Subject: Powered walker for a rehabilitation clinic

We fit out one clinic and need a fall-prevention robotic walker: a powered walker on which patients lean with their forearms, and which catches them under the arms if their legs give way. Therapists now hold patients by hand, and two have been hurt. We'll take 20 a year.

Patients weigh up to 100 kg. That whole weight, 1,000 N, may rest on the forearms, or drop onto the trunk support on one side only. On the level it mustn't tip over when a patient sinks onto the trunk supports. While rising from a chair, they push forward with the knees at up to 400 N. Forearm height must set anywhere from 900 to 1,100 mm with the patient's weight on it, about twice a session.

The site has doorways 750 mm clear, ramps of 1 in 12 and dry, heated corridors. Keep the length under 900 mm, with 400 mm clear for the feet between the wheels. Walking speed is up to 0.9 m/s. Two people lift it into a van, so no more than 55 kg.

The clinic's chargers are for 25.2 V lithium packs and have a 5.5 x 2.1 mm plug. Our risk file allows 380 W of rated motor power. One charge should last six sessions of 20 minutes. If power fails, it must stand still on the ramp, and staff must be able to let the patient down and wheel the walker away.

We aim at EUR 11,000 each for parts and labour. Our maker is a small metalworking shop with two fitters. It buys in printed parts and has no budget for injection moulds or casting tools; simple press moulds are fine.

---

## What a failing step asks for

- A 100 kg patient is 1,000 N. For a sudden drop onto the end of one trunk guard I double it.
- On the ramp, 100 kg of patient and 40 kg of walker pull back with 140 × 9.81 × 0.083 = 114 N. At two 190 mm wheels that is 5.4 N m each.
- Patients enter from behind, so the rear stays open and everything that lifts stands in front.

## Where the weight should stand

| Choice | Taken | Alternative, and why it loses |
|---|---|---|
| Lift | One column in front, leaning 10° back | Two columns beside the hips: 400 + 2 × 89 + 2 × 68 = 714 mm, 18 mm a side in the doorway, and two screws to keep in step |
| Driven wheels | Beside the hips, casters in front | Driven in front: the patient's weight stands over the rear wheels. On the front ones I estimate 185 N (76 N m from the walker's own weight, over 411 mm), so at a friction of 0.6 they grip with 111 N, and the ramp asks 114 |
| Height drive | Trapezoidal screw | Gas spring: balances one weight only. Ball screw: runs back, so it needs a brake |
| Rear support | Fixed rollers, 30 mm off the floor | Rollers on the floor: at a ramp's foot they would have to sink by 340/12 = 28 mm; they can't, so they lift the driven tyres |
| Covers | Printed nylon | Injection moulding: 20 a year can't carry the moulds |

The saddles of the guards' pads stay within about 40 mm of the drive axle over the whole lift.

## A column that carries its load far behind it

At full lift, 1,000 N on the pads' rear crests acts 419 mm behind the column. The bearing lands of the upper and lower shoes are then 120 mm apart, so each set takes 1,000 × 419/120 = 3.5 kN. At a shoe friction of 0.25 that costs 1.75 kN. With the weight and the tray's own moment I estimate up to 3,430 N.

A Tr20 x 4 screw turns 7.2 N m into 3,500 N at a thread friction of 0.15. The margin is thin. The thread's lead (0.07) is below its friction, so the screw locks itself. Shoe friction can exceed the weight, so the screw must also pull the tray down; a double-row angular contact bearing takes thrust both ways.

The tubes are aluminium, 120.65 x 88.9 and 82.55 x 63.5 mm with 3 mm walls. Acetal shoes run in the corners, on shims picked to leave 0.15 mm of play.

## Guards that catch a trunk

Each guard arm is steel tube, 38.1 x 3.4 mm. A drop of 2,000 N at 430 mm gives 860 N m; over a section modulus of 2,956 mm³ that is 291 MPa, and I expect about 310 in the bend. The 30 mm pin is solid in its upper bush: 860 N m over 2,635 mm³ is 326 MPa. S355 yields at 355 in this tube and at 345 in bar this thick, so the pin's margin is thin, and mild steel won't do.

A guard opens 12° after its plunger is pulled. The plunger's sensor bars driving and raising until the guard is latched.

Two load-measuring pins, 56 mm apart, join tray and column. The same drop, 496 mm behind the front pin, puts 2,000 × 496/56 = 17.7 kN on the rear pin, which is rated at 25.

## Drive and brake at each wheel

| | Needed | Given |
|---|---|---|
| Torque | 5.4 N m on the ramp | 0.27 N m × 25 = 6.75, less losses: 6; peak 15 |
| Speed | 0.9 m/s | 600°/s × 95 mm = 0.99 m/s |
| Holding force, both wheels | 114 N on the ramp; 400 N against a knee push alone | 2 × 0.6 × 25/0.095 = 316 N |

Two spur stages of 18:90 let a small brake on the motor shaft do the holding; at the wheel it would need 15 N m. The axle has its own two 6202 bearings, so the gears carry no body weight.

## When the power is gone

The brakes close. A hand lever on the column releases both by Bowden cables, but only while it is held down; two springs lift it again. A button on the right cover runs the lift motor from a separate 18 V pack. It sinks at about 7 mm/s.

## Pieces and how they are made

The price and the missing moulds decide this: welded laser-cut parts, sawn tube and printed covers.

| Pieces | Material | Process | What it asks of the shape |
|---|---|---|---|
| Base frame, tray frame | S355, some small pieces S235 | laser, saw, bend, weld | slots and a hook that locate the tray's cheeks |
| Guard arm | S355 | tube bending | 69 mm bend radius |
| Columns | 6061-T6 | saw, drill | no seam in the bore |
| Gear case, lid, head block | 6061-T6 | milling | bearing seats of case and of lid each bored in one set-up |
| Axle, idler shaft, motor pinion | 42CrMo4 | turning, grinding; hobbing for the teeth | ground seats |
| Large gears | C45 | laser, hobbing | flat blanks |
| Wheel hub | stainless 303 | turning | keyed bore |
| Shoes | acetal | milling | plain angles |
| Knee plate | 5052-H32 | laser, bend | relief slots at the tabs |
| Covers, post grips | PA12 | powder printing | 2.5 mm walls on most covers |
| Knee and trunk pads, tyres | foam, natural rubber | simple press moulds | two-part shapes |

Bought: motors, brakes, drivers, screw and nut, bearings, casters, rollers, battery, load pins, plungers, switches.

## Leads across a moving tray

The battery and drivers sit in the housing at the column's foot. One coiled eight-core cable climbs inside the column and stretches with the lift. Drive cables end in keyed plugs, so a wheel unit comes off once its plug, its brake's wire and four bolts are undone. The stop button has one contact in the coil of each of two series relays.

## Assembly and service

1. Weld and coat the frames.
2. Fit posts and rollers, then the bench-built drive units and wheels.
3. Build the column with screw, nut and shoes, and bolt it down with four M8.
4. Fit lever, battery, electronics and covers, then casters and knee plate.
5. Build the tray with its guards and pin it to the column. The pod with its board goes on last.

The pod unscrews from below. A hexagon behind a plug in the low box turns the lift for service.

## Check against the brief

| Target | Verdict |
|---|---|
| 1,000 N on the forearms | Not shown: arm plates about 140 MPa with 500 N at each rear end, against 240 at yield, but the lower column's new wall must be worked out for this load too; proof load to be tested |
| 1,000 N dropped on one guard | Missed: at twice the load the guard arm stays below yield, the pin by only 5%, so the drop's force must be measured and the pin thickened if it is higher. Two tubes don't hold. The lower column's corners, which I estimate at 166 MPa under the still weight, reach 2 × 166 = 332 MPa, above the 240 to 275 of 6061-T6. This tube needs a thicker, heavier wall, worked out for the drop and for the metal beside its welds, which keeps only about half that yield. A drop at the guard's very end, 371 mm behind the drive axle, also bends the base tube on that side, just behind the cross tube: 2,000 × (0.371 + 0.255) = 1,252 N m over 2,900 mm³ is about 430 MPa, and S355 yields at 355. The base tube needs a heavier section, worked out together with the cross tube. Column and base frame are then to be tested |
| No tipping on the level | Met by the sums, at full lift: the rollers stand 340 mm behind the drive axle. At 250 mm, a hard drop at a guard's very end, reckoned at 2,000 N, would land 121 mm behind them, where I estimate that 1,400 N tips the walker: (2,000 - 1,400) × 0.121 = 73 N m too much. At 340 mm it lands 31 mm behind them: 2,000 N × 31 mm = 62 N m, against at least 76 N m from the walker's weight. Still weight on the pads' ends, 63 mm further forward, stands ahead of the rollers. The drop puts up to 2,000 × 371/340 = 2,180 N on one roller, 210 mm behind its leg's rear bolt: 458 N m over 2,519 mm³ is 182 MPa, and the leg yields at 240. Drop, roller and leg are to be tested |
| Knees, 400 N | Missed for a push alone: the brakes hold 316 N at most, so the patient must also pull on the handle, or a helper hold the walker. Stronger brakes alone won't do, as the braked wheels carry only 40 × 9.81 - 185 = 207 N of the walker's weight and slide at 207 × 0.6 = 124 N. At the props' height the push even tips the walker over its casters: 400 × 0.405 = 162 N m against 207 × 0.411 = 85. The base frame needs a removable foot plate that carries the patient, so that the feet push back on the walker while the knees push forward, and hold it down: 250 mm behind the casters' stems, 77/0.25 = 308 N on the plate is enough, or 93/0.208 = 447 N with the casters swung 42 mm back. Rising on it and the step off it are to be tested. The model that follows lacks this plate, the gearmotor's slower gear and the heavier column and base tubes, and each of them holds up its release. Two props lead the push into the column; a push at the plate's edges is to be tested |
| Forearms 900 to 1,100 mm | Met: 850 to 1,146 |
| Height under load, twice a session | Missed at rated torque with the weight on the cushions' rear ends: 52 mm behind the pads' crests, it adds 2 × 0.25 × 1,000 × 52/120 = 217 N to the 3,430, against 3,500. The gearmotor needs a slower gear; 60 s in 20 minutes is 5%, motor rated 10%; force to be tested |
| Doorway 750 mm | Met: 630 over the wheels, 662 with casters sideways |
| Length 900 mm | Met: 894 with casters forward |
| 400 mm for the feet | Met: 450 between brake covers |
| 0.9 m/s | Met: 0.99 |
| Ramp 1 in 12 | Rollers clear by 2 mm, less what the loaded tyres give. At 55 kg the slope alone asks 155 × 9.81 × 0.083 × 0.095/2 = 6.0 N m a wheel, so rolling resistance takes torque above the rated 6 N m. The tyres' give must be worked out, to set the gap, and the motors' heating over the ramps' length, which we must ask of the clinic; both to be tested |
| 55 kg | 40 kg budgeted; adding up the pieces suggests 46, still without the thicker column wall, heavier base tube and foot plate; to be weighed with them |
| Charger, 380 W | Met: 25.2 V, 5.5 x 2.1 socket; 2 × 100 + 180 W |
| Six sessions | Not shown: 252 Wh over 2 h allows 126 W on average, or 108 W if 25.2 V is the full voltage of six cells; the draw is to be worked out and tested |
| Power failure | Holding met: 316 N against 114; release and lowering to be tested |
| EUR 11,000 | Not costed; welded sheet, sawn tube and printed covers serve it, but parts and hours must be priced before release |

One trade-off that I accept, and two hazards that stay open:

- The roller gap that clears the ramp lets full weight on the pads' rear crests rock the walker back 5.0° (30 mm over 340) onto the rollers.
- With the pads loaded at full lift and the rollers at 250 mm, I estimate that a level rearward pull of 140 to 230 N would tip it. At 340 mm they add 1,000 × 0.09 = 90 N m against that, but a harder pull still tips it. A falling patient's pull must be worked out, and weight added in front if it is harder; to be tested.
- Facing uphill, the hard drop tips it at full lift: 1.3 m up, the slope shifts it 108 mm, to 139 mm behind the rollers, and 278 N m beat the walker's 76 + 392 × 0.34 = 209. A greatest height for the tray on ramps must be worked out. It must be tested before patients use the ramps.

design.py (build123d, millimetres) builds the pieces and their assembly, and ends with product, the parts list, where each made piece names the folder of its shop programs. Its other words: bodies: what moves as one, the first standing still; joins: how the copies of a body hold; joints: a tree, each at 0 in the pose drawn; stops: copies that meet at the end of a range; couples: gears, screws, belts and cables; rolls: how it runs on the floor; springs: their two ends; cables: drawn only; order: each copy with the way it comes from, and how far; show: about six seconds of the product at work; along: threaded on before the wire is fixed; carries: the load of its use; yearly: how many are made in a year; spec: the ratings, loads, sizes and flows of such a product; drives: what moves each axis; tools: tool points with their payload. Part 1 of 5:

FILE: design.py
"""Fall-prevention robotic walker: two driven wheels, a lifting column, a forearm tray and two trunk guards."""

from functools import cache
from math import acos, atan2, cos, degrees, dist, pi, radians, sin, tan

from build123d import *


# x points to the user's left, y to the rear; the origin lies on the floor between the drive wheels.
SIDES = (1, -1)
WIDTH = 630
THIN_SHEET, SHEET, PLATE, THICK_PLATE, HEAVY_PLATE = 2.28, 3.04, 4.76, 6.35, 9.53
WALL, SEAM = 2.5, 0.6  # printed covers
CLEAR = {3: 3.4, 4: 4.5, 5: 5.5, 6: 6.6, 8: 9}
SINK = {3: 6.8, 4: 9, 5: 11.3, 6: 13.4}
INSERT_D, INSERT_L, BOSS_D = 5, 8, 12  # M4 heat-set inserts
TAPPING_PILOT, TAPPING_CLEAR = 3.3, 4.6  # 4.2 tapping screws
PANEL_HOLE, PANEL_KEYWAY = 22.4, (3.2, 12.9)  # IEC 60947-5-1 push buttons, 22 mm: the hole, and the width and reach of its keyway
CLINCH_HOLE, GLAND_HOLE, GROMMET_D, SMALL_GROMMET_D = 5.4, 16.4, 20, 10  # M4 self-clinching nuts, M16 cable glands, open grommets
LEAD_IN, EDGE = 0.5, 0.3

# Base frame
RAIL_W, RAIL_H, RAIL_WALL, TUBE_R = 25.4, 44.45, 2, 3
RAIL_X, RAIL_END_Y = 260, 66
FRAME_Z, RAIL_RISE = 170, 42
FRONT_Y, CROSS_Y = -432, -268
RISE_Y, RISE_R = (-135, -235), 135
CORNER_X, CORNER_Y, CORNER_R = 181, -320, 77
FRAME_TOP, FRAME_BOTTOM = FRAME_Z + RAIL_H / 2, FRAME_Z - RAIL_H / 2
RAIL_IN, RAIL_OUT = RAIL_X - RAIL_W / 2, RAIL_X + RAIL_W / 2
CORNER_ANGLE = degrees(atan2(CORNER_Y - FRONT_Y, RAIL_X - CORNER_X))
SOCKET_D, SOCKET_ALONG = 25.4, 43
CAP_L, CAP_IN, CAP_OUT, CAP_Z, CAP_WALL = 112, 42, 32, (140, 206), 3
CAP_SCREW = (-22, (RAIL_W + SOCKET_D) / 2)
GUSSET_X = 88
DECK_T, DRIVE_PLATE_T = THIN_SHEET, THICK_PLATE
DECK_TOP = FRAME_TOP + DECK_T
DRIVE_CABLE_HOLE, RELEASE_CABLE_HOLE, LIFT_CABLE_HOLE, HEAD_CABLE_HOLE = (152, -294), (80, -298), (20, -303), (-30, -303)

# Casters
CASTER_D, CASTER_W, CASTER_TRAIL, FORK_W = 125, 27, 42, 44
CASTER_HEX = (22, 7.5)  # across flats and height of the hexagon by which the stem is tightened
CASTER_SWIVEL = {1: -108, -1: 122}

# Posts, anti-tip legs and knee pad
POST, POST_WALL, POST_L, POST_LEAN = 25.4, 2, 462, 11
POST_Y, POST_Z, POST_BOLTS, GRIP_SCREW_Z = 78, 169, (12, 50), 453
POST_SLEEVE = (9.525, 1.5, 9.7)  # diameter, wall and hole of the sleeves that keep bolts from crushing a post
PACKER_T, POST_SHIM_T = 1.52, 1.21  # a packer makes the fork wider than its post
PACKER_Y, PACKER_Z, POST_PLATE_X = 48, (194, 230), RAIL_OUT + PACKER_T
ROLLER_D, ROLLER_W, ROLLER_BUSH_L = 75, 22, 26
ROLLER_GAP = 30  # the tyres keep the floor on a sill of 20 and at the foot of a ramp of 1 in 12; the rollers bear after 5 degrees of rocking
LEG_AXLE = (340, ROLLER_D / 2 + ROLLER_GAP)  # so far back that 2,000 N dropped on a guard's very end doesn't tip the walker
LEG_T, LEG_HOLE, LEG_BOLTS, LEG_SEAT = HEAVY_PLATE, 8.2, [(86, 126), (130, 108)], RAIL_IN - DRIVE_PLATE_T
GRIP_W = 34
GRIP = [(128, 604, 14), (232, 606, 4), (232, 596, 4), (190, 596, 7), (190, 581, 7), (252, 581, 20), (252, 640, 24), (128, 640, 16)]
KNEE_X, KNEE_Z, KNEE_R, KNEE_T = 180, (94, 447), 28, SHEET
KNEE_PAD_T, KNEE_PAD_X, KNEE_PAD_Z = 22, 185, (88, 466)
KNEE_GAP, KNEE_BOLT_X, KNEE_SLOT, KNEE_SLOT_SIZE = 3, 130, (129, 420), (28, 9)
KNEE_Y = CROSS_Y + RAIL_W / 2 + KNEE_GAP
TAB_H, TAB_L = 32, 34
KNEE_BUSH_D, KNEE_BUSH_HOLE, KNEE_BUSH_L = 12.7, 12.9, RAIL_W + KNEE_GAP
KNEE_PROP_D, KNEE_PROP = 15.875, (48, 405)  # two props lead the knees' push into the column
STAY_W, STAY_T, STAY_FOOT, STAY_HEAD = 22, SHEET, (-45, 212), (-232, 312)

# Drive units: z runs outward from the rail's inner face
WHEEL_D, RIM_D, DISH_D = 190, 156, 148
WHEEL_Z, WEB_Z, RIM_TOP, TYRE_BEAD = (38.7, WIDTH / 2 - RAIL_IN), (52, 59), 66, (6, 2)
HUB_D, HUB_TOP, HUB_FLANGE_D, HUB_FLANGE_T, HUB_SCREW_R = 24, 61.5, 48, 5, 18.5
WHEEL_WINDOW_D, WHEEL_WINDOWS = 34, (46, 6)
DISC_SCREW_R = 65
PINION_TEETH, GEAR_TEETH, BACKLASH = 18, 90, 0.08  # two stages, 25:1
FAST_MODULE, SLOW_MODULE = 1, 1.5
IDLER_X = SLOW_MODULE * (PINION_TEETH + GEAR_TEETH) / 2
MOTOR_X = IDLER_X + FAST_MODULE * (PINION_TEETH + GEAR_TEETH) / 2
LID_T, FAST_FLOOR, MOTOR_FACE, SLOW_FLOOR, CASE_TOP, BOSS_TOP = 7, 16.5, 20.5, 27.5, 34.5, 45.5
CASE_STEP_X, HUB_BOSS_D, AXLE_SHOULDER_D, SEAL_D, SEAL_W = 103, 45, 30, 32, 5
AXLE_RING = (15, 21, 1.5)  # DIN 988 support rings on both sides of the outer bearing
SLOW_GEAR_W = 9  # ground on both faces
FAST_GEAR_Z, SLOW_GEAR_Z, PINION_Z = 8.5, SLOW_FLOOR - AXLE_RING[2] - SLOW_GEAR_W, (8, 16)
AXLE_BEARING, IDLER_BEARING = (15, 35, 11), (8, 16, 5)  # 6202 and 688
# The lid's bearings slide in their seats on wave washers, which take up 0.4 either way: bore, outside and fitted height
AXLE_WASHER, IDLER_WASHER = (28, 34.5, 0.8), (12.5, 15.5, 0.6)
AXLE_GEAR_D, IDLER_GEAR_D, MOTOR_SHAFT_D, MOTOR_PILOT_D = 17, 10, 8, 22
AXLE_KEY, WHEEL_KEY, IDLER_KEY, MOTOR_KEY = (5, 10, 3), (5, 20, 3), (3, 6, 1.8), (2, 8, 1.2)  # DIN 6885: width, length, depth in the shaft
AXLE_KEY_Z, WHEEL_KEY_Z, IDLER_KEY_Z, MOTOR_KEY_Z = 20.5, 50.3, 11.5, (12, -5)
MOTOR_SEAL = (14, 4)  # keeps the gears' grease off the brake
BEARING_FIT, GEAR_FIT, SLIP = 0.008, 0.03, 0.03
MOUNT_BOLTS = [(62, 52), (62, -52), (-45, 65), (-45, -65)]
LID_SCREWS, DOWELS = [(127, 29), (127, -29)], [(51, 57.5), (51, -57.5)]
MOTOR_SCREW_R, BRAKE_SCREW_R, COVER_SCREW_R = 18, 21, 38
ARCH_R, ARCH_BOTTOM, COVER_TOP, COVER_INNER, NOSE_REAR = 102, -66, 62, -22, 84
NOSE = [(IDLER_X, 0, 58.5), (130, -30, 25), (168, -26, 24), (137, 0, 35.5)]
GLAND_Z, GLAND_SEAT, GLAND_FLAT, PLUG_END = 25, (16, 22.5), 7, 44
NOSE_VENT = (22, -5, 10, 2.4)  # its place beside the plug, length and width
RELEASE_R, RELEASE_ANGLE, RELEASE_Z, RELEASE_SHEATH = 32, 280, -15.3, 48  # the brake's hand release: its arm, and how far from its eye the cable's sheath ends

# Column: z runs up its axis from the foot plate
COLUMN_LEAN, COLUMN_Y, COLUMN_Z = 10, -372, 172
LOWER_W, LOWER_D, LOWER_WALL, LOWER_TOP = 120.65, 88.9, 3, 468  # extruded, so that the bore has no seam
UPPER_W, UPPER_D, UPPER_WALL, UPPER_TOP = 82.55, 63.5, 3, 753
LIFT_DOWN, LIFT_UP, LEAD = 200, 100, 4
FLANGE_T, SPIGOT_H, BEARING_SINK, FOOT_INNER, FOOT_HALF = 12.7, 2, 3, 53, 45  # the flange centres the tube and the screw's bearing
LOWER_FOOT, BEARING_Z, UPPER_FOOT = FLANGE_T - SPIGOT_H, FLANGE_T - BEARING_SINK, FLANGE_T + LIFT_DOWN
FOOT_BOLTS, GEARMOTOR_SCREWS, LIFT_MOTOR_AT = (72, 34), [(42, -20), (-42, -20), (-14, 36)], (21, -34)
SCREW_D, SCREW_BEARING, THRUST_RING = 20, (12, 32, 15.9), (12, 18, 1.2)  # Tr20x4, 3201 and DIN 988
HOUSING_D, HOUSING_H, HOUSING_SCREW_R = 52, 17, 21
NUT_D, NUT_L, NUT_FLANGE, NUT_SCREW_R, NUT_FLOAT, NUT_BLOCK_Z = 32, 25, (55, 11.8), 22.5, 0.75, (40, 75)  # the nut floats sideways on shoulder screws
SCREEN_D, SCREEN_WALL, SCREEN_L = 25.4, 0.9, 400  # guides the column's coiled cable and keeps it off the lead screw
PIPE_D, PIPE_WALL, PIPE_AT, PIPE_TOP = 12.7, 0.7, (-30.5, 21), 395  # takes that cable past the nut
# A shoe sits in each corner, on shims that are picked to leave it this play. Only its land bears, at the end away from the other shoe
SHOE_X, SHOE_PLAY, SHIM_T, SHOE_LAND, SHOE_RELIEF, LOWER_SHOE_L = 22, 0.15, 0.76, 35, 0.6, 67
UPPER_SHOE_FOOT = UPPER_FOOT + LOWER_SHOE_L + LIFT_UP
LOWER_SHOE_SCREWS = [(y, z) for y in (8.5, -8.5) for z in (46, 59.5)]
UPPER_SHOE_SCREWS, UPPER_SHOE_HOLE = [(y, z) for y in (22, -22) for z in (388, 443)], 5.3
MAGNET_AT, SENSOR_PITCH, SENSOR_T = (22, 16), 13, 5
COLLAR_W, COLLAR_D, COLLAR_Z, COLLAR_SCREWS = 132, 100, (452, 477), (12, 460)
LEVER_Y, LEVER_Z, LEVER_L, LEVER_ANGLE, LEVER_SWING, LEVER_STOP_R = -25, 297, 117, 49, 30, 21
LEVER_SEAT, THRUST_T, SHOULDER_L = LOWER_W / 2 + HEAVY_PLATE, 1.5, 10
LEVER_X = LEVER_SEAT + THRUST_T
ANCHOR_R, WIRE_X, CABLE_STOP_Z = 20, LEVER_X + THICK_PLATE + 3.5, 222  # each arm pulls the release of one brake by a Bowden cable with 2 of free play
# The brakes are off only while the lever is held down: two springs lift it until a plunger drops into a notch in its right hub
LEVER_HUB_R, LEVER_NOTCH, LEVER_LATCH_ANGLE, LEVER_LATCH_GAP = 30, (9.4, 7), 60, 2
SPRING_R, SPRING_EYE, SPRING_D, SPRING_WIRE, SPRING_COILS, SPRING_FREE = 32, 5, 7, 0.9, 36, 44
SPRING_X, SPRING_FOOT = LEVER_X + THICK_PLATE + SPRING_EYE, CABLE_STOP_Z + THICK_PLATE + SPRING_EYE
LEVER_BAR_D, LEVER_GRIP_D, LEVER_GRIP_WALL, LEVER_PIN_D = 15.875, 26, 5, 10
LEVER_GRIP_X = LEVER_X - 0.5
HEAD_H, HEAD_NOSE, HEAD_NOSE_H, HEAD_STEP_Y, HEAD_REAR = 27, -70, 16, -36, 47
HEAD_PLUG, HEAD_PLUG_R, HEAD_PLUG_WALL = 90, 1, 5  # the plug bears in the tube's corners and takes the tray's moment into its side walls
HEAD_SCREWS = [(x, UPPER_TOP - z) for x in (-26, 26) for z in (12, 38)]
LOAD_PIN_D, LOAD_PINS = 16, [(-22, UPPER_TOP + 13), (34, UPPER_TOP + 13)]  # 1,000 N dropped on the pads' ends puts 16 kN on the rear pin
PIN_FLATS, KEEPER_W, KEEPER_T = 18, 12, 3.42  # the keeper holds the load pins in their measuring direction
PIN_ALLOWANCE, PIN_SHIM_T = 1.5, 1.2  # the clips' grooves lie clear of the welded cheeks, and shim rings are picked to leave 0.3
HEAD_CABLE_X = -22

# Housing. A row: half width at FAN_Z, outward lean, y of the chin, y and z of the brow, z of the crown, z of the floor
FAN_Z, SEAM_X, SEAM_LEAN, HOUSING_REAR, SPLIT_Y = 200, 96, 14, -257, -285
APRON_Z = 143
HOOD_ROWS = [(0, 0, -478, -433, 412, 441, APRON_Z), (48, 7, -476, -430, 404, 433, APRON_Z), (SEAM_X, SEAM_LEAN, -472, -421, 382, 409, APRON_Z)]
WING_ROWS = [(SEAM_X + SEAM, SEAM_LEAN, -458, -417, 379, 405, 198), (130, SEAM_LEAN, -456, -413, 368, 393, 202), (161, SEAM_LEAN, -451, -406, 354, 378, 210)]
WING_EDGE_R, WING_SLOT = 8, (146, 247, 14, 2.4)  # x, z, length and width of the vent slot
WING_SEAM_W, WING_END_SEAM = 1.2, [(-316, 22), (-271, 107), (-274, 164)]
CHEEK_X, LEVER_SLOT_X, LEDGE_Z = 91, 80, 444
LATCH_NOTCH = (-86.5, -338, 480)  # where the right cheek's lip makes room for the lever's latch
CHEEK = [(-400, 380, 0), (-381, 504, 42), (-268, 497, 10), (-268, 380, 0)]
PROW_ROWS = [(265, 5, -456), (320, 30, -454), (380, 54, -446), (LEDGE_Z, 72, -430)]  # z, half width, y of the ridge
SWITCH_AT, SWITCH_TIP, SWITCH_PANEL_T = (0, -438, 414), 14, 6
FRONT_SHELL_SCREW, REAR_SHELL_SCREW, SHELL_TIE = (100, -411), (66, -293), (112, 403)
WING_SCREWS, WING_FLOOR, WING_RIB_TOP = [(162, -385), (162, -315)], (158, -420, -280), 320
LOW_BOX_Z, LOW_BOX_SCREWS = 86, [(50, FRONT_Y), (30, CROSS_Y)]
CRANK_HOLE = 22  # for service, a 13 socket reaches the gearmotor through it

# Battery and electronics
BATTERY, BATTERY_AT = (78, 94, 94), (-113, -356)
STRAP_T, STRAP_W, STRAP_X, STRAP_FOOT = 1.52, 30, -124, 17.5
BATTERY_PAD = (STRAP_W, 86, 2)
STRAP_H = BATTERY[2] + BATTERY_PAD[2]
RESERVE, RESERVE_EAR_T, RESERVE_STUDS, STUD_D = (60, 60, 32), 2.5, [(0, 37), (0, -37)], 4  # the pack for emergency lowering stands on the strap
LOWERING_AT, LOWERING_L = (0, -142), 34  # its button, above the charge socket
RACK_X, RACK_Y, RACK_W, RACK_TOP, RACK_FOOT = 112, -343, 108, 366, 28
RACK_FOOT_SCREWS = [(RACK_X + 19, RACK_Y - 36), (RACK_X + 19, RACK_Y + 36)]
BOARD_T, BOARD_W, BOARD_EDGE, BOARD_HOLE, STANDOFF_L = 1.6, 102, 4.5, 3.2, 8
POWER_BOARD, CONTROL_BOARD = (245, 80), (325, 74)  # z of the middle, height
DRIVER, DRIVER_Z, DRIVER_SCREW_Y, TERMINAL_Y = (96, 42, 20), (236, 288, 338), 32, 63
HEAD_BOARD, HEAD_BOARD_Z = (116, 50), 116
MAIN_FUSE_AT, FUSE_PEG_D = (43, 17), 2.4
# The middle of each socket on its board
POWER_SOCKETS = {"battery": (44, -4), "right driver": (-44, -18), "left driver": (-44, 0), "lift driver": (-44, 18), "control": (-14, 34), "charger": (44, -25)}
CONTROL_SOCKETS = {"power": (22, -33), "right driver": (-44, -18), "left driver": (-44, 0), "lift driver": (-44, 18), "head": (44, 16), "reserve": (44, 2), "brakes": (44, -12),
                   "low switch": (-38, 33), "high switch": (-28, 33), "lever switch": (0, 33), "main switch": (14, 33), "charger": (28, 33)}
HEAD_SOCKETS = {"column": (-18, -3), "front pin": (-38, -13), "rear pin": (-38, -3), "front ranger": (8, -13), "rear ranger": (8, -3), "stop": (-38, 8), "up": (38, -3), "down": (38, -13),
                "left handle": (51, 1), "right handle": (-51, 1), "left latch": (51, 11), "right latch": (-51, 11)}

# Tray: z runs up from the lower edge of its rim
TRAY_Y, TRAY_Z, TRAY_TIP = -200, 955, 5
TRAY_X, TRAY_FRONT, TRAY_REAR, TRAY_R = 248, -82, 230, 122
BAY_X, BAY_Y, BAY_R = 170, 75, 90
RIM_H, TRAY_H, RIM_STEP = 42, 55, 5
BELLY_DEPTH, BELLY_KNEE, BELLY_REAR = 48, 100, 205
BELLY_RIM, BELLY_FLOOR = (208, 7, 72), (160, 33, 56)  # half width, y of the front, corner radius
BELLY_RECESS = (104, 32, 20)  # half width, y of the back, depth
BELLY_SCREWS = [(114, 70.5), (180, 112)]
BUMPER_D, BUMPER_AT = 30, (244, 217)
RIM_SCREW, RIM_VENT, TRAY_KNOB = (156, 33), (152, 37), (238, 212)
TRAY_T, BEAM, BEAM_W, BEAM_WALL, ARM_BEAM_WALL = THIN_SHEET, 38.1, 50.8, 1.9, 1.5
ARM_BEAM_X, ARM_BEAM_END, ARM_POST_D, ARM_POST_Y = 212, 215, 22.225, (39, 195)
BEAM_X, BEAM_TOP = ARM_BEAM_X + BEAM / 2, TRAY_T + BEAM
RIB_L, RIB_GAP = 70, 33
HEAD_CHEEK_X = UPPER_W / 2 + 0.5
HOOK_L, HOOK_H, HOOK_GAP = 8, 7, 0.3  # each cheek hooks over the beam's top corner and is welded round it
POD_X, POD_Y, POD_SHOULDER, POD_TOP, POD_TOP_X = 119, (-71, 0), 118, 142, 77
POD_SCREWS, POD_SCREW_WELL = [(107, -58), (107, -13)], 9  # reached from below, so that the pod comes off by itself
BUTTON_X, BUTTON_Z, LIFT_BUTTON_PITCH, POD_RANGER_Z = 44, 82, 28, 70  # stop on the right, up above down on the left
LATCH_LEAD_AT = (100, 108)  # x and z where the lead of a guard's latch enters the pod
RANGER_Z, RANGER_SCREW = 11, (20, 34.5)
LENS_H, LENS_TOP_X = 21, 54
HANDLE_D, HANDLE_WALL, HANDLE_R = 34.925, 1.5, 60
HANDLE_TOP, HANDLE_FOOT = (99, -116, 196), (168, -42, TRAY_H + 3)
PLUG_D, PLUG_L, PLUG_BARE, HANDLE_POST_D = 31.75, 32, 13, 28
SENSOR_H, SENSOR_PIN_R = 20, 10.5  # a force sensor under each foot of the handle tells pushing from steering
PLINTH, ARM_REST_Z = (192, 237, 14, 214), 1031
TRAY_SHELL_SCREWS = [(202, -2), (183, 212), (70, -62)]
ARM_PLATE_T, CUSHION_T = THICK_PLATE, 10
CUSHION = [(188, 2, 12), (244, 2, 22), (290, 200, 100), (290, 350, 40), (202, 350, 20)]

# Trunk guards: y runs along the arm from its pivot. Pivot
GUARD_X, GUARD_Y, GUARD_SPLAY, GUARD_SWING = 135, 39, 14, 12
ARM_R = 69
ARM_D, ARM_WALL, ARM_Z, ARM_L = 38.1, 3.4, 169, 415  # 1,000 N dropped on one guard's end, 2,000 N at 430, gives 310 MPa in the bend and 325 in the pin
SLEEVE_D, SLEEVE_FOOT, PIN_D, PIN_SPIGOT = 41.275, -6, 30, 10
PIN_BORE, PIN_BORE_L, PIN_ROOT_R, PIN_END_PLAY = 20, 40, 1.2, 0.6  # the pin is solid in its upper bush
BUSH_D, BUSH_L, BUSH_FLANGE_D, BUSH_FLANGE = 34, 16, 42, 2
LATCH_R, LATCH_ANGLE, LATCH_LIFT, LATCH_PIN_D, GUARD_STOP_R, GUARD_STOP_D = 56, 212, 8, 8, 33, 8
PIN_SHOULDER = TRAY_H + BUSH_FLANGE
INDEX_Z, INDEX_T = PIN_SHOULDER + 0.5, 7.94
ARM_FOOT = INDEX_Z + INDEX_T + 6
PAD_Z = 146
PAD_ROWS = [(-24, 16, 204), (-19, 23, 217), (-5, 26.5, 230), (25, 27.5, 236), (70, 27.5, 235), (120, 27.5, 224), (180, 27.5, 216), (240, 27.5, 233), (290, 27.5, 251), (330, 27.5, 247), (365, 26, 222)]  # y, half width, top
CORE_ROWS, CORE_HALF, CORE_RIDGE, CORE_WALL, PAD_FOAM = PAD_ROWS[4:10], 22.2, 9, 2, 15  # the rigid core under the foam
PAD_SCREWS = [(0, 215), (0, 310)]
GUARD_END = [(366, 112, 14), (446, 106, 30), (452, 216, 30), (366, 216, 14)]
GUARD_END_W, GUARD_END_SCREW, RIVET_NUT_D = 48, 398, 6


# ---------------------------------------------------------------- Sketch and feature helpers

SIDE = Plane.YZ  # sketch in y and z, extrude along x
FRONT = Plane(origin=(0, 0, 0), x_dir=(1, 0, 0), z_dir=(0, -1, 0))  # sketch in x and z, extrude along -y
LOW = (Align.CENTER, Align.CENTER, Align.MIN)
CUT = Mode.SUBTRACT
ORIGIN = [(0, 0)]


def polar(r, angle, centre=(0, 0)):
    return (centre[0] + r * cos(radians(angle)), centre[1] + r * sin(radians(angle)))


def ring_of(r, count, start=0, centre=(0, 0)):
    return [polar(r, start + 360 * k / count, centre) for k in range(count)]


def pair(x, y):
    return [(x, y), (-x, y)]


def four(x, y):
    return pair(x, y) + pair(x, -y)


def both_halves(corners):
    return [*corners, *[(-c[0], *c[1:]) for c in reversed(corners)]]


def corner_arc(before, at, after, r):
    """Start, middle and end of the arc of radius r that rounds a corner."""
    u, v = (before - at).normalized(), (after - at).normalized()
    half = radians(u.get_angle(v)) / 2
    return at + u * (r / tan(half)), at + (u + v).normalized() * (r / sin(half) - r), at + v * (r / tan(half))


def joined(arcs):
    edges = []
    for arc, following in zip(arcs, arcs[1:] + arcs[:1]):
        if len(arc) == 3:
            edges.append(Edge.make_three_point_arc(*arc))
        if (following[0] - arc[-1]).length > 1e-6:
            edges.append(Edge.make_line(arc[-1], following[0]))
    return Face(Wire(edges))


def outline(corners):
    """A face through corners (x, y) or (x, y, radius)."""
    at = [Vector(c[0], c[1]) for c in corners]
    return joined([corner_arc(at[k - 1], at[k], at[(k + 1) % len(at)], c[2]) if len(c) > 2 and c[2] else (at[k],) for k, c in enumerate(corners)])


def box_corners(x0, x1, y0, y1, r=0):
    return [(x0, y0, r), (x1, y0, r), (x1, y1, r), (x0, y1, r)]


def oblong(w, h, r=0):
    return outline(box_corners(-w / 2, w / 2, -h / 2, h / 2, r))


def inset(corners, by):
    """The same corners moved inward."""
    at = [Vector(c[0], c[1]) for c in corners]
    sense = 1 if sum(a.cross(b).Z for a, b in zip(at, at[1:] + at[:1])) > 0 else -1
    moved = []
    for k, c in enumerate(corners):
        u, v = (at[k] - at[k - 1]).normalized(), (at[(k + 1) % len(at)] - at[k]).normalized()
        p = at[k] + Vector(-(u + v).Y, (u + v).X) * (sense * by / (1 + u.dot(v)))
        convex = 1 if u.cross(v).Z * sense > 0 else -1
        moved.append((p.X, p.Y, max(c[2] - convex * by, 0.5) if len(c) > 2 and c[2] else 0))
    return moved


def hull(circles, grow=0):
    """The face inside a belt laid round circles (x, y, radius), which are given anticlockwise."""
    ways = [degrees(atan2(b[1] - a[1], b[0] - a[0]) - acos((a[2] - b[2]) / dist(a[:2], b[:2]))) for a, b in zip(circles, circles[1:] + circles[:1])]
    sweeps = [(ways[k - 1], (ways[k] - ways[k - 1]) % 360) for k in range(len(circles))]
    return joined([tuple(Vector(polar(c[2] + grow, start + sweep * f, c)) for f in (0, 0.5, 1)) for c, (start, sweep) in zip(circles, sweeps)])


def arc_slot(r, start, end, width):
    middle, half = (start + end) / 2, width / 2
    along = lambda radius, angles: Edge.make_three_point_arc(*[polar(radius, a) for a in angles])
    cap = lambda a, way: Edge.make_three_point_arc(polar(r + half, a), polar(half, a + way, polar(r, a)), polar(r - half, a))
    return Face(Wire([along(r + half, (start, middle, end)), cap(end, 90), along(r - half, (end, middle, start)), cap(start, -90)]))


def prism(face, z0, z1, plane=Plane.XY, mode=Mode.ADD):
    return extrude(plane.offset(min(z0, z1)) * face, abs(z1 - z0), dir=plane.z_dir, mode=mode)


def block(x0, x1, y0, y1, z0, z1, r=0, mode=Mode.ADD):
    return prism(outline(box_corners(x0, x1, y0, y1, r)), z0, z1, mode=mode)


def rounds(d, z0, z1, spots=ORIGIN, plane=Plane.XY, mode=Mode.ADD):
    with Locations(*[plane.location * Pos(x, y, min(z0, z1)) for x, y in spots]):
        Cylinder(d / 2, abs(z1 - z0), align=LOW, mode=mode)


def holes(d, z0, z1, spots=ORIGIN, plane=Plane.XY):
    rounds(d, z0, z1, spots, plane, CUT)


def funnels(mouth, d, z, into, spots):
    with Locations(*[Pos(x, y, z) * Rot(90 - 90 * into, 0, 0) for x, y in spots]):
        Cone(mouth / 2, d / 2, (mouth - d) / 2, align=LOW, mode=CUT)


def sinks(size, z, into, spots):
    """Countersinks for ISO 10642 heads in the face at z; into is 1 or -1."""
    funnels(SINK[size], CLEAR[size], z, into, spots)


def bores(d, mouth, floor, spots=ORIGIN):
    """Seats with a lead-in at the mouth."""
    holes(d, mouth, floor, spots)
    funnels(d + 2 * LEAD_IN, d, mouth, 1 if floor > mouth else -1, spots)


def inserts(z, into, spots, plane=Plane.XY):
    holes(INSERT_D, z, z + into * (INSERT_L + 2), spots, plane)


def button_holes(z0, z1, spots, plane):
    width, reach = PANEL_KEYWAY
    holes(PANEL_HOLE, z0, z1, spots, plane)
    for x, y in spots:
        prism(outline(box_corners(x, x + reach, y - width / 2, y + width / 2)), z0, z1, plane, CUT)


def turned(profile, mode=Mode.ADD):
    """Revolves corners (radius, z) about z."""
    return revolve(FRONT * outline(profile), Axis.Z, mode=mode)


def stepped(steps, start):
    """Corners (radius, z) of a shaft from (diameter, end) steps, with a lead-in at each outer edge."""
    corners, z = [], start
    for k, (d, end) in enumerate(steps):
        rises, falls = k == 0 or steps[k - 1][0] < d - 1.2, k == len(steps) - 1 or steps[k + 1][0] < d - 1.2
        corners += [(d / 2 - EDGE, z), (d / 2, z + EDGE)] if rises else [(d / 2, z)]
        corners += [(d / 2, end - EDGE), (d / 2 - EDGE, end)] if falls else [(d / 2, end)]
        z = end
    return corners


def shaft(corners):
    return turned([(0, corners[0][1]), *corners, (0, corners[-1][1])])


def tube_section(w, h, wall, r=TUBE_R):
    return Face(oblong(w, h, r).outer_wire(), [oblong(w - 2 * wall, h - 2 * wall, max(r - wall, 0)).outer_wire()])


def pipe_section(d, wall):
    return Face(Wire.make_circle(d / 2), [Wire.make_circle(d / 2 - wall)])


def bends_of(path):
    at = [Vector(c[:3]) for c in path]
    return [corner_arc(at[k - 1], at[k], at[k + 1], path[k][3]) for k in range(1, len(path) - 1)]


def bent(section, path):
    """A section led along corners (x, y, z, bend radius); its x points into the first bend."""
    here, arcs = Vector(path[0][:3]), bends_of(path)
    heading = (arcs[0][0] - here).normalized()
    chord = arcs[0][2] - arcs[0][0]
    face = Plane(here, chord - heading * chord.dot(heading), heading) * section
    for (start, middle, end), corner in zip(arcs, path[1:]):
        extrude(face, (start - here).length, dir=heading)
        face, leaving = face.translate(start - here), (end - Vector(corner[:3])).normalized()
        normal = heading.cross(leaving).normalized()
        axis, angle = Axis(start + normal.cross(heading) * corner[3], normal), heading.get_angle(leaving)
        revolve(face, axis, angle)
        face, here, heading = face.rotate(axis, angle), end, leaving
    extrude(face, (Vector(path[-1][:3]) - here).length, dir=heading)


def folded(path, t, r):
    """The edge of a sheet t thick whose middle runs through the points, bent at inside radius r."""
    at, sides = [Vector(p) for p in path], []
    for side in (1, -1):
        row = []
        for k, p in enumerate(at):
            u = (p - at[k - 1]).normalized() if k else (at[1] - p).normalized()
            v = (at[k + 1] - p).normalized() if k < len(at) - 1 else u
            q = p + Vector(-(u + v).Y, (u + v).X) * (side * t / 2 / (1 + u.dot(v)))
            row.append((q.X, q.Y, 0 if k in (0, len(at) - 1) else r + t * (u.cross(v).Z * side < 0)))
        sides += row[::side]
    return outline(sides)


def rim_of(part, axis, end):
    return part.faces().filter_by(axis).sort_by(axis)[end].outer_wire().edges()


def other_hand(part, plane=Plane.YZ):
    with BuildPart() as p:
        add(part.mirror(plane))
    return p.part


def facing(at, way, x_dir=None):
    return Plane(origin=at, x_dir=x_dir, z_dir=way).location


# ---------------------------------------------------------------- Where the units stand

COLUMN = Location((0, COLUMN_Y, COLUMN_Z), (-COLUMN_LEAN, 0, 0))
TRAY = Location((0, TRAY_Y, TRAY_Z), (TRAY_TIP, 0, 0))
DRIVE = {s: facing((s * RAIL_IN, 0, WHEEL_D / 2), (s, 0, 0), (0, -1, 0)) for s in SIDES}
GUARD = {s: TRAY * Pos(s * GUARD_X, GUARD_Y) * Rot(0, 0, -s * GUARD_SPLAY) for s in SIDES}
POSTS = {s: Location((s * RAIL_X, POST_Y, POST_Z), (-POST_LEAN, 0, 0)) for s in SIDES}
SOCKET = polar((RAIL_W + SOCKET_D) / 2, CORNER_ANGLE - 90, polar(SOCKET_ALONG, CORNER_ANGLE, (CORNER_X, FRONT_Y)))
CORNER = Plane(Location((*SOCKET, 0), (0, 0, CORNER_ANGLE)))  # x along the left corner, y inward
CASTERS = {s: Location((s * SOCKET[0], SOCKET[1], 0), (0, 0, CASTER_SWIVEL[s])) for s in SIDES}
CASTER_AXLE = facing((CASTER_TRAIL, 0, CASTER_D / 2), (0, 1, 0), (1, 0, 0))
LEVER = COLUMN * Pos(0, LEVER_Y, LEVER_Z) * Rot(LEVER_ANGLE, 0, 0)
ARM_REST = Pos(0, TRAY_Y, ARM_REST_Z)
ARM_REST_PLANE = Plane(TRAY.inverse() * ARM_REST)
BOTH_DRIVES, BOTH_GUARDS, HERE = list(DRIVE.values()), list(GUARD.values()), [Location()]
LEVER_STOP = (LEVER_Y, LEVER_Z - LEVER_STOP_R)
ANCHOR = polar(ANCHOR_R, -LEVER_ANGLE - LEVER_SWING / 2)  # level with the pivot at half of the lever's swing
WIRE_Y = polar(ANCHOR_R, LEVER_SWING / 2)[0] + LEVER_Y
SPRING_HOOK, SPRING_HEAD = polar(SPRING_R, -LEVER_ANGLE - LEVER_SWING / 2), polar(SPRING_R, -LEVER_SWING / 2, (LEVER_Y, LEVER_Z))
SPRING_Y, SPRING_L = SPRING_HEAD[0], round(SPRING_HEAD[1] - SPRING_FOOT, 1)
LATCH_LUG = COLUMN * facing((-LOWER_W / 2, *polar(LEVER_HUB_R + LEVER_LATCH_GAP, LEVER_LATCH_ANGLE, (LEVER_Y, LEVER_Z))), (0, *polar(1, LEVER_LATCH_ANGLE)), (-1, 0, 0))
RELEASE_SWING = LEVER_SWING * ANCHOR_R / RELEASE_R
MOTOR_AXIS, IDLER_AXIS = (MOTOR_X, 0), (IDLER_X, 0)
MOTOR_SCREWS, BRAKE_SCREWS = ring_of(MOTOR_SCREW_R, 4, 45, MOTOR_AXIS), ring_of(BRAKE_SCREW_R, 3, 0, MOTOR_AXIS)
COVER_SCREWS, DISC_SCREWS = ring_of(COVER_SCREW_R, 3, 60), ring_of(DISC_SCREW_R, 3, 30)
HOUSING_SCREWS, NUT_SCREWS, HUB_SCREWS = ring_of(HOUSING_SCREW_R, 4, 45), ring_of(NUT_SCREW_R, 4, 45), ring_of(HUB_SCREW_R, 4, 45)
RELEASE_PLANE = Plane((*polar(RELEASE_R, RELEASE_ANGLE, MOTOR_AXIS), RELEASE_Z), (0, 0, 1), (*polar(1, RELEASE_ANGLE + 90 + RELEASE_SWING / 2), 0))
GLAND_PLANE = Plane((*NOSE[2][:2], GLAND_Z), (0, 0, 1), (1, 0, 0))
SWITCH_PLANE = Plane(SWITCH_AT, (1, 0, 0), (0, -cos(radians(SWITCH_TIP)), sin(radians(SWITCH_TIP))))
JACK_PLANE = Plane((-WING_ROWS[-1][0], -335, FAN_Z), (0, 1, 0), (-cos(radians(SEAM_LEAN)), 0, -sin(radians(SEAM_LEAN))))
JACK_AT = (0, -110)
JACK_FACE, JACK_BACK = ((WING_EDGE_R - wall) * sin(radians(75)) * cos(radians(SEAM_LEAN)) for wall in (0, WALL))
# Hall switches on the column's left wall: the spot that senses, and the way from it to the stud
HALL_SWITCHES = [((MAGNET_AT[0], UPPER_FOOT + MAGNET_AT[1] - LIFT_DOWN + 2), 1), ((MAGNET_AT[0], UPPER_FOOT + MAGNET_AT[1] + LIFT_UP - 2), -1)]
HALL_STUDS = [(y, z + way * SENSOR_PITCH) for (y, z), way in HALL_SWITCHES]
STRAP_SCREWS = [(STRAP_X, BATTERY_AT[1] + s * (BATTERY[1] / 2 + STRAP_FOOT - 5.5)) for s in SIDES]
HANDLE_WAY = (Vector(HANDLE_TOP) - Vector(HANDLE_FOOT)).normalized()
HANDLE_SLANT = HANDLE_WAY.get_angle(Vector(0, 0, 1))
HANDLE_HEADING = degrees(atan2(HANDLE_WAY.Y, HANDLE_WAY.X))
PLUG_BOLT_X = 5
HANDLE_BOLT = polar(PLUG_BOLT_X, HANDLE_HEADING, HANDLE_FOOT)
BEAM_FRONT, BEAM_REAR = GUARD_Y - BEAM_W / 2, GUARD_Y + BEAM_W / 2
CRANK_AT = (0, COLUMN_Y + (LOW_BOX_Z - COLUMN_Z) * tan(radians(COLUMN_LEAN)))
KNEE_PROP_L = round(KNEE_Y - COLUMN_Y - LOWER_D / 2 / cos(radians(COLUMN_LEAN)) - (KNEE_PROP[1] - COLUMN_Z) * tan(radians(COLUMN_LEAN)), 2)


def mirrored(spots):
    return [p for x, y in spots for p in pair(x, y)]


def board_holes(w, h):
    return four(w / 2 - BOARD_EDGE, h / 2 - BOARD_EDGE)


def seen_from(frame, point):
    return (frame.inverse() * Pos(*point)).position


def spot(frame, *point):
    return [round(v, 3) for v in (frame * Pos(*point)).position]


def way_in(frame, *way):
    return [round(v, 5) for v in (frame * Pos(*way)).position - frame.position]


RACK_STANDOFFS = [(RACK_Y + y, z + dz) for z, h in (POWER_BOARD, CONTROL_BOARD) for y, dz in board_holes(BOARD_W, h)]
DRIVER_SCREWS = [(RACK_Y + s * DRIVER_SCREW_Y, z) for z in DRIVER_Z for s in SIDES]
POD_MIDDLE = sum(POD_Y) / 2
HEAD_BOARD_SCREWS = [(x, y + POD_MIDDLE) for x, y in board_holes(*HEAD_BOARD)]
ARM_POST_FEET = [spot(TRAY, ARM_BEAM_X, y, BEAM_TOP) for y in ARM_POST_Y]
ARM_POST_L = [round(ARM_REST_Z - z, 2) for x, y, z in ARM_POST_FEET]
ARM_REST_SCREWS = [(x, y - TRAY_Y) for x, y, z in ARM_POST_FEET]
TRAY_SCREWS, TRAY_INSERTS = mirrored(TRAY_SHELL_SCREWS), mirrored([*TRAY_SHELL_SCREWS, TRAY_KNOB])
TRAY_PINS = [tuple(seen_from(TRAY, spot(COLUMN, 0, y, z)))[1:] for y, z in LOAD_PINS]
KEEPER_AT = ((LOAD_PINS[0][0] + LOAD_PINS[1][0]) / 2, LOAD_PINS[0][1])
CHEEK_KEEPER_AT = tuple(seen_from(TRAY, spot(COLUMN, 0, *KEEPER_AT)))[1:]
TRAY_CABLE_HOLE = (HEAD_CABLE_X, round(seen_from(TRAY, spot(COLUMN, 0, 0, UPPER_TOP + 40)).Y))
REAR_BOLTS = [tuple(spot(POSTS[1], 0, 0, z)[1:]) for z in POST_BOLTS]


# ---------------------------------------------------------------- Outer bodies of the covers


def housing_section(row, wall=0, side=1, past=0):
    half, lean, chin, brow_y, brow_z, crown, floor = row
    hood = floor == APRON_Z
    corners = [(chin, floor, 5 if hood else 26), (brow_y, brow_z, 62), (-335, crown, 150), (HOUSING_REAR, crown - 3, 20), (HOUSING_REAR, floor, 5 if hood else 45)]
    plane = Plane((side * (half + past), 0, FAN_Z), (0, 1, 0), (cos(radians(lean)), 0, -side * sin(radians(lean))))
    return plane * outline([(y, (z - FAN_Z) / cos(radians(lean)), r) for y, z, r in inset(corners, wall)]).outer_wire()


@cache
def hood_body(wall=0):
    rows = [(r, -1) for r in HOOD_ROWS[:0:-1]] + [(r, 1) for r in HOOD_ROWS]
    with BuildPart() as p:
        add(Solid.make_loft([housing_section(r, wall, s, -wall * (r[0] == SEAM_X)) for r, s in rows]))
        with BuildPart():
            cheeks = prism(outline(inset(CHEEK, wall)), wall - CHEEK_X, CHEEK_X - wall, SIDE)
            fillet([*rim_of(cheeks, Axis.X, 0), *rim_of(cheeks, Axis.X, -1)], 6 - wall)
        prow = PROW_ROWS[bool(wall):]
        add(Solid.make_loft([Pos(0, ridge + 0.7 * half, z - wall) * Wire([Edge.make_ellipse(half - wall, 0.7 * half - wall)]) for z, half, ridge in prow]))
    return p.part


@cache
def wing_body(wall=0):
    r = WING_EDGE_R - wall
    with BuildPart() as p:
        add(Solid.make_loft([housing_section(row, wall, past=-wall * (k == 0)) for k, row in enumerate(WING_ROWS)]))
        add(Solid.make_loft([housing_section(WING_ROWS[-1], wall + r * (1 - cos(radians(a))), past=r * sin(radians(a))) for a in (0, 25, 50, 75)]))
    return p.part


TRAY_PLAN = both_halves([(TRAY_X, TRAY_FRONT, TRAY_R), (TRAY_X, TRAY_REAR, 16), (BAY_X, TRAY_REAR, 16), (BAY_X, BAY_Y, BAY_R)])
BELLY_SIDE = [(-20, 10), (-20, -BELLY_DEPTH), (BELLY_KNEE, -BELLY_DEPTH, 20), (BELLY_REAR + 30, 10)]
POD_FACE = both_halves([(POD_X + 1, TRAY_H - 10), (POD_X + 1, POD_SHOULDER, 10), (POD_TOP_X, POD_TOP)])
LOW_BOX_TOP = both_halves([(81, -457, 8), (81, -352, 30), (52, -258, 10)])
LOW_BOX_FLOOR = both_halves([(68, -455, 8), (68, -352, 30), (46, -266, 10)])


@cache
def tray_body(wall=0):
    with BuildPart() as p:
        rim = prism(outline(inset(TRAY_PLAN, wall)), -wall, RIM_H - wall)
        fillet(rim_of(rim, Axis.Z, -1), 3 - wall)
        with BuildPart():
            top = prism(outline(inset(TRAY_PLAN, RIM_STEP + wall)), RIM_H - 10, TRAY_H - wall)
            fillet(rim_of(top, Axis.Z, -1), 6 - wall)
    return p.part


@cache
def belly_body(wall=0):
    def plan(z):
        half, front, r = (rim + (rim - floor) * z / BELLY_DEPTH for rim, floor in zip(BELLY_RIM, BELLY_FLOOR))
        return Pos(0, 0, z) * outline(inset(both_halves([(half, front, r), (half, BELLY_REAR, 8)]), 1.35 * wall))

    with BuildPart() as p:
        loft([plan(-BELLY_DEPTH - 1), plan(wall)])
        prism(outline(inset(BELLY_SIDE, wall)), -TRAY_X, TRAY_X, SIDE, Mode.INTERSECT)
        prism(outline(inset(box_corners(-BAY_X, BAY_X, BAY_Y, 2 * TRAY_REAR, BAY_R), -3 - wall)), -2 * BELLY_DEPTH, TRAY_H, mode=CUT)
        half, back, depth = (size + wall for size in BELLY_RECESS)
        block(-half, half, -TRAY_X, back, -depth, TRAY_H, 6 + wall, CUT)
    return p.part


@cache
def pod_body(wall=0):
    with BuildPart() as p:
        prism(outline(inset(box_corners(-POD_X, POD_X, *POD_Y, 12), wall)), TRAY_H - wall, POD_TOP + 1)
        prism(outline(inset(POD_FACE, wall)), -100, 100, FRONT, Mode.INTERSECT)
    return p.part


@cache
def lens_body(wall=0):
    foot = box_corners(2 - POD_TOP_X, POD_TOP_X - 2, POD_Y[0] + 3, POD_Y[1] - 3, 8)
    top = box_corners(-LENS_TOP_X, LENS_TOP_X, POD_Y[0] + 9, POD_Y[1] - 9, 8)
    return Solid.make_loft([Pos(0, 0, z) * outline(inset(c, 1.4 * wall)).outer_wire() for c, z in ((foot, POD_TOP - wall / 4), (top, POD_TOP + LENS_H - wall))])


@cache
def low_box_body(wall=0):
    with BuildPart() as p:
        loft([Pos(0, 0, z) * outline(inset(c, wall)) for c, z in ((LOW_BOX_FLOOR, LOW_BOX_Z + wall), (LOW_BOX_TOP, FRAME_BOTTOM + wall))])
        fillet(rim_of(p.part, Axis.Z, 0), 5 - wall)
    return p.part


@cache
def nose_body(wall=0):
    with BuildPart() as p:
        prism(hull(NOSE, -wall), COVER_INNER + 0.8 * wall, COVER_TOP - wall)
        fillet(rim_of(p.part, Axis.Z, -1), 4 - wall)
        fillet(rim_of(p.part, Axis.Z, 0), 7 - wall)
    return p.part


def pad_section(y, half, top):
    lean = (top - PAD_Z) * tan(radians(2))
    return FRONT.offset(-y) * outline([(-half, PAD_Z), (half, PAD_Z), (half - lean, top, 0.85 * (half - lean)), (lean - half, top, 0.85 * (half - lean))]).outer_wire()


@cache
def pad_body():
    return Solid.make_loft([pad_section(*row) for row in PAD_ROWS])


@cache
def core_body(wall=0):
    section = lambda top: outline(inset(both_halves([(CORE_HALF + 0.6, PAD_Z), (CORE_HALF, ARM_Z + 8, 12), (CORE_RIDGE, top - PAD_FOAM, 7)]), wall))
    return Solid.make_loft([FRONT.offset(-y) * section(top).outer_wire() for y, half, top in CORE_ROWS])


# ---------------------------------------------------------------- Base frame

BASE_PATH = both_halves([(RAIL_X, RAIL_END_Y, FRAME_Z + RAIL_RISE, 0), (RAIL_X, RISE_Y[0], FRAME_Z + RAIL_RISE, RISE_R), (RAIL_X, RISE_Y[1], FRAME_Z, RISE_R), (RAIL_X, CORNER_Y, FRAME_Z, CORNER_R), (CORNER_X, FRONT_Y, FRAME_Z, CORNER_R)])
CAP_SCREWS = pair(*tuple(CORNER.from_local_coords(CAP_SCREW))[:2])
BASE_PILOTS = [*CAP_SCREWS, *pair(*LOW_BOX_SCREWS[0])]


def make_base_tube():
    with BuildPart() as p:
        bent(tube_section(RAIL_H, RAIL_W, RAIL_WALL), BASE_PATH)
        holes(TAPPING_PILOT, FRAME_BOTTOM - 1, FRAME_Z, BASE_PILOTS)
    return p.part


def make_cross_tube():
    with BuildPart() as p:
        prism(tube_section(RAIL_W, RAIL_H, RAIL_WALL), -RAIL_IN, RAIL_IN, SIDE)
        holes(KNEE_BUSH_HOLE, -RAIL_W, RAIL_W, pair(KNEE_BOLT_X, 0), FRONT)
        holes(TAPPING_PILOT, -RAIL_H, 0, pair(LOW_BOX_SCREWS[1][0], 0))
    return p.part


def make_knee_bush():
    with BuildPart() as p:
        rounds(KNEE_BUSH_D, 0, KNEE_BUSH_L)
        holes(6, 0, KNEE_BUSH_L)
    return p.part


POST_THREAD_L = 12


def slanted_post(d, length, slant):
    """A bar with a slanted foot, which is welded on, and a thread in its head."""
    with BuildPart() as p:
        rounds(d, -5, length)
        split(bisect_by=Plane(Rot(slant, 0, 0)), keep=Keep.TOP)
        holes(6, length - POST_THREAD_L, length)
    return p.part


def make_knee_prop():
    return slanted_post(KNEE_PROP_D, KNEE_PROP_L, COLUMN_LEAN)


CASTER_SOCKET = stepped([(SOCKET_D, RAIL_H)], 0)


def make_caster_socket():
    with BuildPart() as p:
        shaft(CASTER_SOCKET)
        holes(12, 0, RAIL_H)  # M12 caster stem
    return p.part


def make_gusset():
    with BuildPart() as p:
        block(FRONT_Y + RAIL_W / 2, CROSS_Y - RAIL_W / 2, FRAME_BOTTOM + 2, FRAME_TOP, 0, PLATE)
    return p.part


FOOT_TAPS = four(*FOOT_BOLTS)[::2]

def make_foot_plate():
    with BuildPart() as p:
        prism(outline([(FOOT_INNER, -FOOT_HALF, 4), (GUSSET_X, -FOOT_HALF), (GUSSET_X, FOOT_HALF), (FOOT_INNER, FOOT_HALF, 4)]), 0, HEAVY_PLATE)
        holes(8, 0, HEAVY_PLATE, FOOT_TAPS)
    return p.part


DECK_SHELL_SCREWS = mirrored([FRONT_SHELL_SCREW, REAR_SHELL_SCREW, *WING_SCREWS])
DECK_NUTS, DECK_GLANDS = [*STRAP_SCREWS, *RACK_FOOT_SCREWS], pair(*DRIVE_CABLE_HOLE)


def make_deck():
    with BuildPart() as p:
        prism(outline(both_halves([(GUSSET_X, -318, 4), (GUSSET_X, FRONT_Y - 6, 4), (146, FRONT_Y - 6, 10), (172, -396, 10), (172, CROSS_Y + 6, 6)])), 0, DECK_T)
        holes(CLEAR[4], 0, DECK_T, DECK_SHELL_SCREWS)
        holes(CLINCH_HOLE, 0, DECK_T, DECK_NUTS)
        holes(GLAND_HOLE, 0, DECK_T, DECK_GLANDS)
        holes(GROMMET_D, 0, DECK_T, [LIFT_CABLE_HOLE, HEAD_CABLE_HOLE])
        holes(SMALL_GROMMET_D, 0, DECK_T, pair(*RELEASE_CABLE_HOLE))
        for s in SIDES:
            block(*sorted((s * (GUSSET_X + 14), s * (GUSSET_X + 52))), -370, -318, 0, DECK_T, 8, CUT)
    return p.part


PLATE_MOUNT_BOLTS = [(-x, WHEEL_D / 2 + y) for x, y in MOUNT_BOLTS]
FORK_TOP = [(108, 240, 12), (70, 240, 6), (62, PACKER_Z[1], 4)]


def make_drive_plate():
    with BuildPart() as p:
        feet = [(-74, 32, 10), (-48, 32, 10), (-30, 62, 14), (14, 62, 14), (32, 18, 10), (58, 18, 10)]
        spur = [(58, 118, 12), (140, 86, 14), (152, 116, 14), (96, 172, 30)]
        prism(outline([*feet, *spur, *FORK_TOP, (-74, PACKER_Z[1], 6)]), 0, DRIVE_PLATE_T)
        holes(HUB_BOSS_D + 0.3, 0, DRIVE_PLATE_T, [(0, WHEEL_D / 2)])
        holes(CLEAR[6], 0, DRIVE_PLATE_T, [*PLATE_MOUNT_BOLTS, *REAR_BOLTS])
        holes(LEG_HOLE, 0, DRIVE_PLATE_T, LEG_BOLTS)
        prism(outline([(-60, 60, 6), (-38, 60, 6), (-33, 122, 10), (28, 128, 6), (28, 150, 8), (-44, 150, 8), (-60, 130, 6)]), 0, DRIVE_PLATE_T, mode=CUT)
        prism(hull([(y, FRAME_Z + RAIL_RISE, 9) for y in (-8, 50)]), 0, DRIVE_PLATE_T, mode=CUT)  # slot weld
    return p.part


def make_post_packer():
    with BuildPart() as p:
        block(PACKER_Y, RAIL_END_Y, *PACKER_Z, 0, PACKER_T, 3)
    return p.part


def make_post_plate():
    low, high = PACKER_Z
    with BuildPart() as p:
        prism(outline([(PACKER_Y, low, 3), (RAIL_END_Y, low, 4), (60, 160, 10), (94, 160, 12), *FORK_TOP, (PACKER_Y, high, 3)]), 0, SHEET)
        holes(CLEAR[6], 0, SHEET, REAR_BOLTS)
    return p.part


def make_post_shim():
    half = POST / 2 - 1
    with BuildPart() as p:
        block(-half, half, 0, sum(POST_BOLTS), 0, POST_SHIM_T, 3)
        holes(6.2, 0, POST_SHIM_T, [(0, z) for z in POST_BOLTS])
    return p.part


STAY_RUN = dist(STAY_FOOT, STAY_HEAD)
STAY_STEP = RAIL_IN - DRIVE_PLATE_T - STAY_T - KNEE_X - KNEE_T
STAY_PATH = [(-10, 0), (18, 0), (STAY_RUN - 26, STAY_STEP), (STAY_RUN + 10, STAY_STEP)]
STAYS = [Plane((s * (RAIL_IN - DRIVE_PLATE_T - STAY_T / 2), *STAY_FOOT), (0, STAY_HEAD[0] - STAY_FOOT[0], STAY_HEAD[1] - STAY_FOOT[1]), (0, s * (STAY_FOOT[1] - STAY_HEAD[1]), s * (STAY_HEAD[0] - STAY_FOOT[0]))).location for s in SIDES]
STAY_BEND_R = 5


def make_stay():
    with BuildPart() as p:
        prism(folded(STAY_PATH, STAY_T, STAY_BEND_R), -STAY_W / 2, STAY_W / 2)
        holes(CLEAR[6], -STAY_STEP - STAY_T, STAY_T - STAY_STEP, [(STAY_RUN, 0)], FRONT)
    return p.part


def make_corner_cap():
    inside = [(0, FRONT_Y - RAIL_W / 2, 0), (CORNER_X + RAIL_W / 2 * tan(radians(CORNER_ANGLE / 2)), FRONT_Y - RAIL_W / 2, CORNER_R + RAIL_W / 2),
              (RAIL_OUT, CORNER_Y - RAIL_W / 2 * tan(radians(45 - CORNER_ANGLE / 2)), CORNER_R + RAIL_W / 2), (RAIL_OUT, 0, 0), (0, 0, 0)]
    plan = box_corners(-CAP_L / 2, CAP_L / 2, -CAP_OUT, CAP_IN, 30)
    with BuildPart() as p:
        prism(outline(plan), *CAP_Z, CORNER)
        fillet(rim_of(p.part, Axis.Z, 0), 12)
        fillet(rim_of(p.part, Axis.Z, -1), 20)
        with BuildPart(mode=CUT) as room:
            prism(outline(inset(plan, CAP_WALL)), CAP_Z[0] + CAP_WALL, CAP_Z[1] - CAP_WALL, CORNER)
            fillet(rim_of(room.part, Axis.Z, 0), 12 - CAP_WALL)
            fillet(rim_of(room.part, Axis.Z, -1), 20 - CAP_WALL)
            holes(16, CAP_Z[0], FRAME_Z, [CAP_SCREW], CORNER)
        prism(outline(inset(inside, -0.4)), FRAME_BOTTOM, FRAME_TOP + 0.5, mode=CUT)
        prism(hull([(0, y, CASTER_HEX[0] / 2 + 3) for y in (0, 2 * CAP_IN)]), CAP_Z[0], FRAME_Z, CORNER, CUT)  # slides on over the tightened stem
        holes(TAPPING_CLEAR, CAP_Z[0], FRAME_Z, [CAP_SCREW], CORNER)
        holes(9, CAP_Z[0], FRAME_BOTTOM - 3, [CAP_SCREW], CORNER)
    return p.part


def make_right_corner_cap():
    return other_hand(make_corner_cap())


def make_post():
    with BuildPart() as p:
        prism(tube_section(POST, POST, POST_WALL), 0, POST_L)
        holes(CLEAR[6], -POST, 0, [(0, z) for z in POST_BOLTS], SIDE)
        holes(POST_SLEEVE[2], 0, POST, [(0, z) for z in POST_BOLTS], SIDE)
        holes(TAPPING_PILOT, -POST, 0, [(0, GRIP_SCREW_Z)], SIDE)
    return p.part


def make_post_grip():
    post = Plane(Pos(-RAIL_X) * POSTS[1])
    screw = [tuple(spot(POSTS[1], 0, 0, GRIP_SCREW_Z)[1:])]
    with BuildPart() as p:
        prism(outline(GRIP), -GRIP_W / 2, GRIP_W / 2, SIDE)
        fillet([*rim_of(p.part, Axis.X, 0), *rim_of(p.part, Axis.X, -1)], 6)
        prism(oblong(POST + 0.6, POST + 0.6, TUBE_R), POST_L - 50, POST_L, post, CUT)
        holes(TAPPING_CLEAR, -GRIP_W, 0, screw, SIDE)
        holes(9, -GRIP_W, -POST / 2 - 2.3, screw, SIDE)
    return p.part


def make_leg():
    root, widest = (*LEG_BOLTS[0], 13), (*LEG_BOLTS[1], 20)
    with BuildPart() as p:
        prism(hull([root, widest, (*LEG_AXLE, 12)]), 0, LEG_T)
        holes(LEG_HOLE, 0, LEG_T, [*LEG_BOLTS, LEG_AXLE])
    return p.part


CRUSH_SLEEVE_L = POST - POST_WALL


def pipe(d, wall, length):
    with BuildPart() as p:
        prism(pipe_section(d, wall), 0, length)
    return p.part


def make_post_sleeve():
    return pipe(*POST_SLEEVE[:2], CRUSH_SLEEVE_L)


KNEE_BEND_R = 4
KNEE_BOLTS = pair(KNEE_BOLT_X, FRAME_Z) + pair(*KNEE_PROP)


def knee_face():
    """The knee plate as seen from the front, with the roots of its two tabs."""
    root, low, high = KNEE_X - KNEE_BEND_R, STAY_HEAD[1] - TAB_H / 2, STAY_HEAD[1] + TAB_H / 2
    with BuildSketch() as s:
        add(outline(box_corners(-KNEE_X, KNEE_X, *KNEE_Z, KNEE_R)))
        with Locations(*[(x, z) for z in (low - 2, high + 2) for x, z in pair(KNEE_X, z)]):
            SlotOverall(2 * (KNEE_BEND_R + 5), 4, mode=CUT)
        with Locations(*pair(KNEE_X, STAY_HEAD[1])):
            Rectangle(2 * (KNEE_X - root), TAB_H + 2, mode=CUT)
        with Locations(*pair(*KNEE_SLOT)):
            SlotOverall(*KNEE_SLOT_SIZE, rotation=90, mode=CUT)
        with Locations(*KNEE_BOLTS):
            Circle(CLEAR[6] / 2, mode=CUT)
    return s.face()
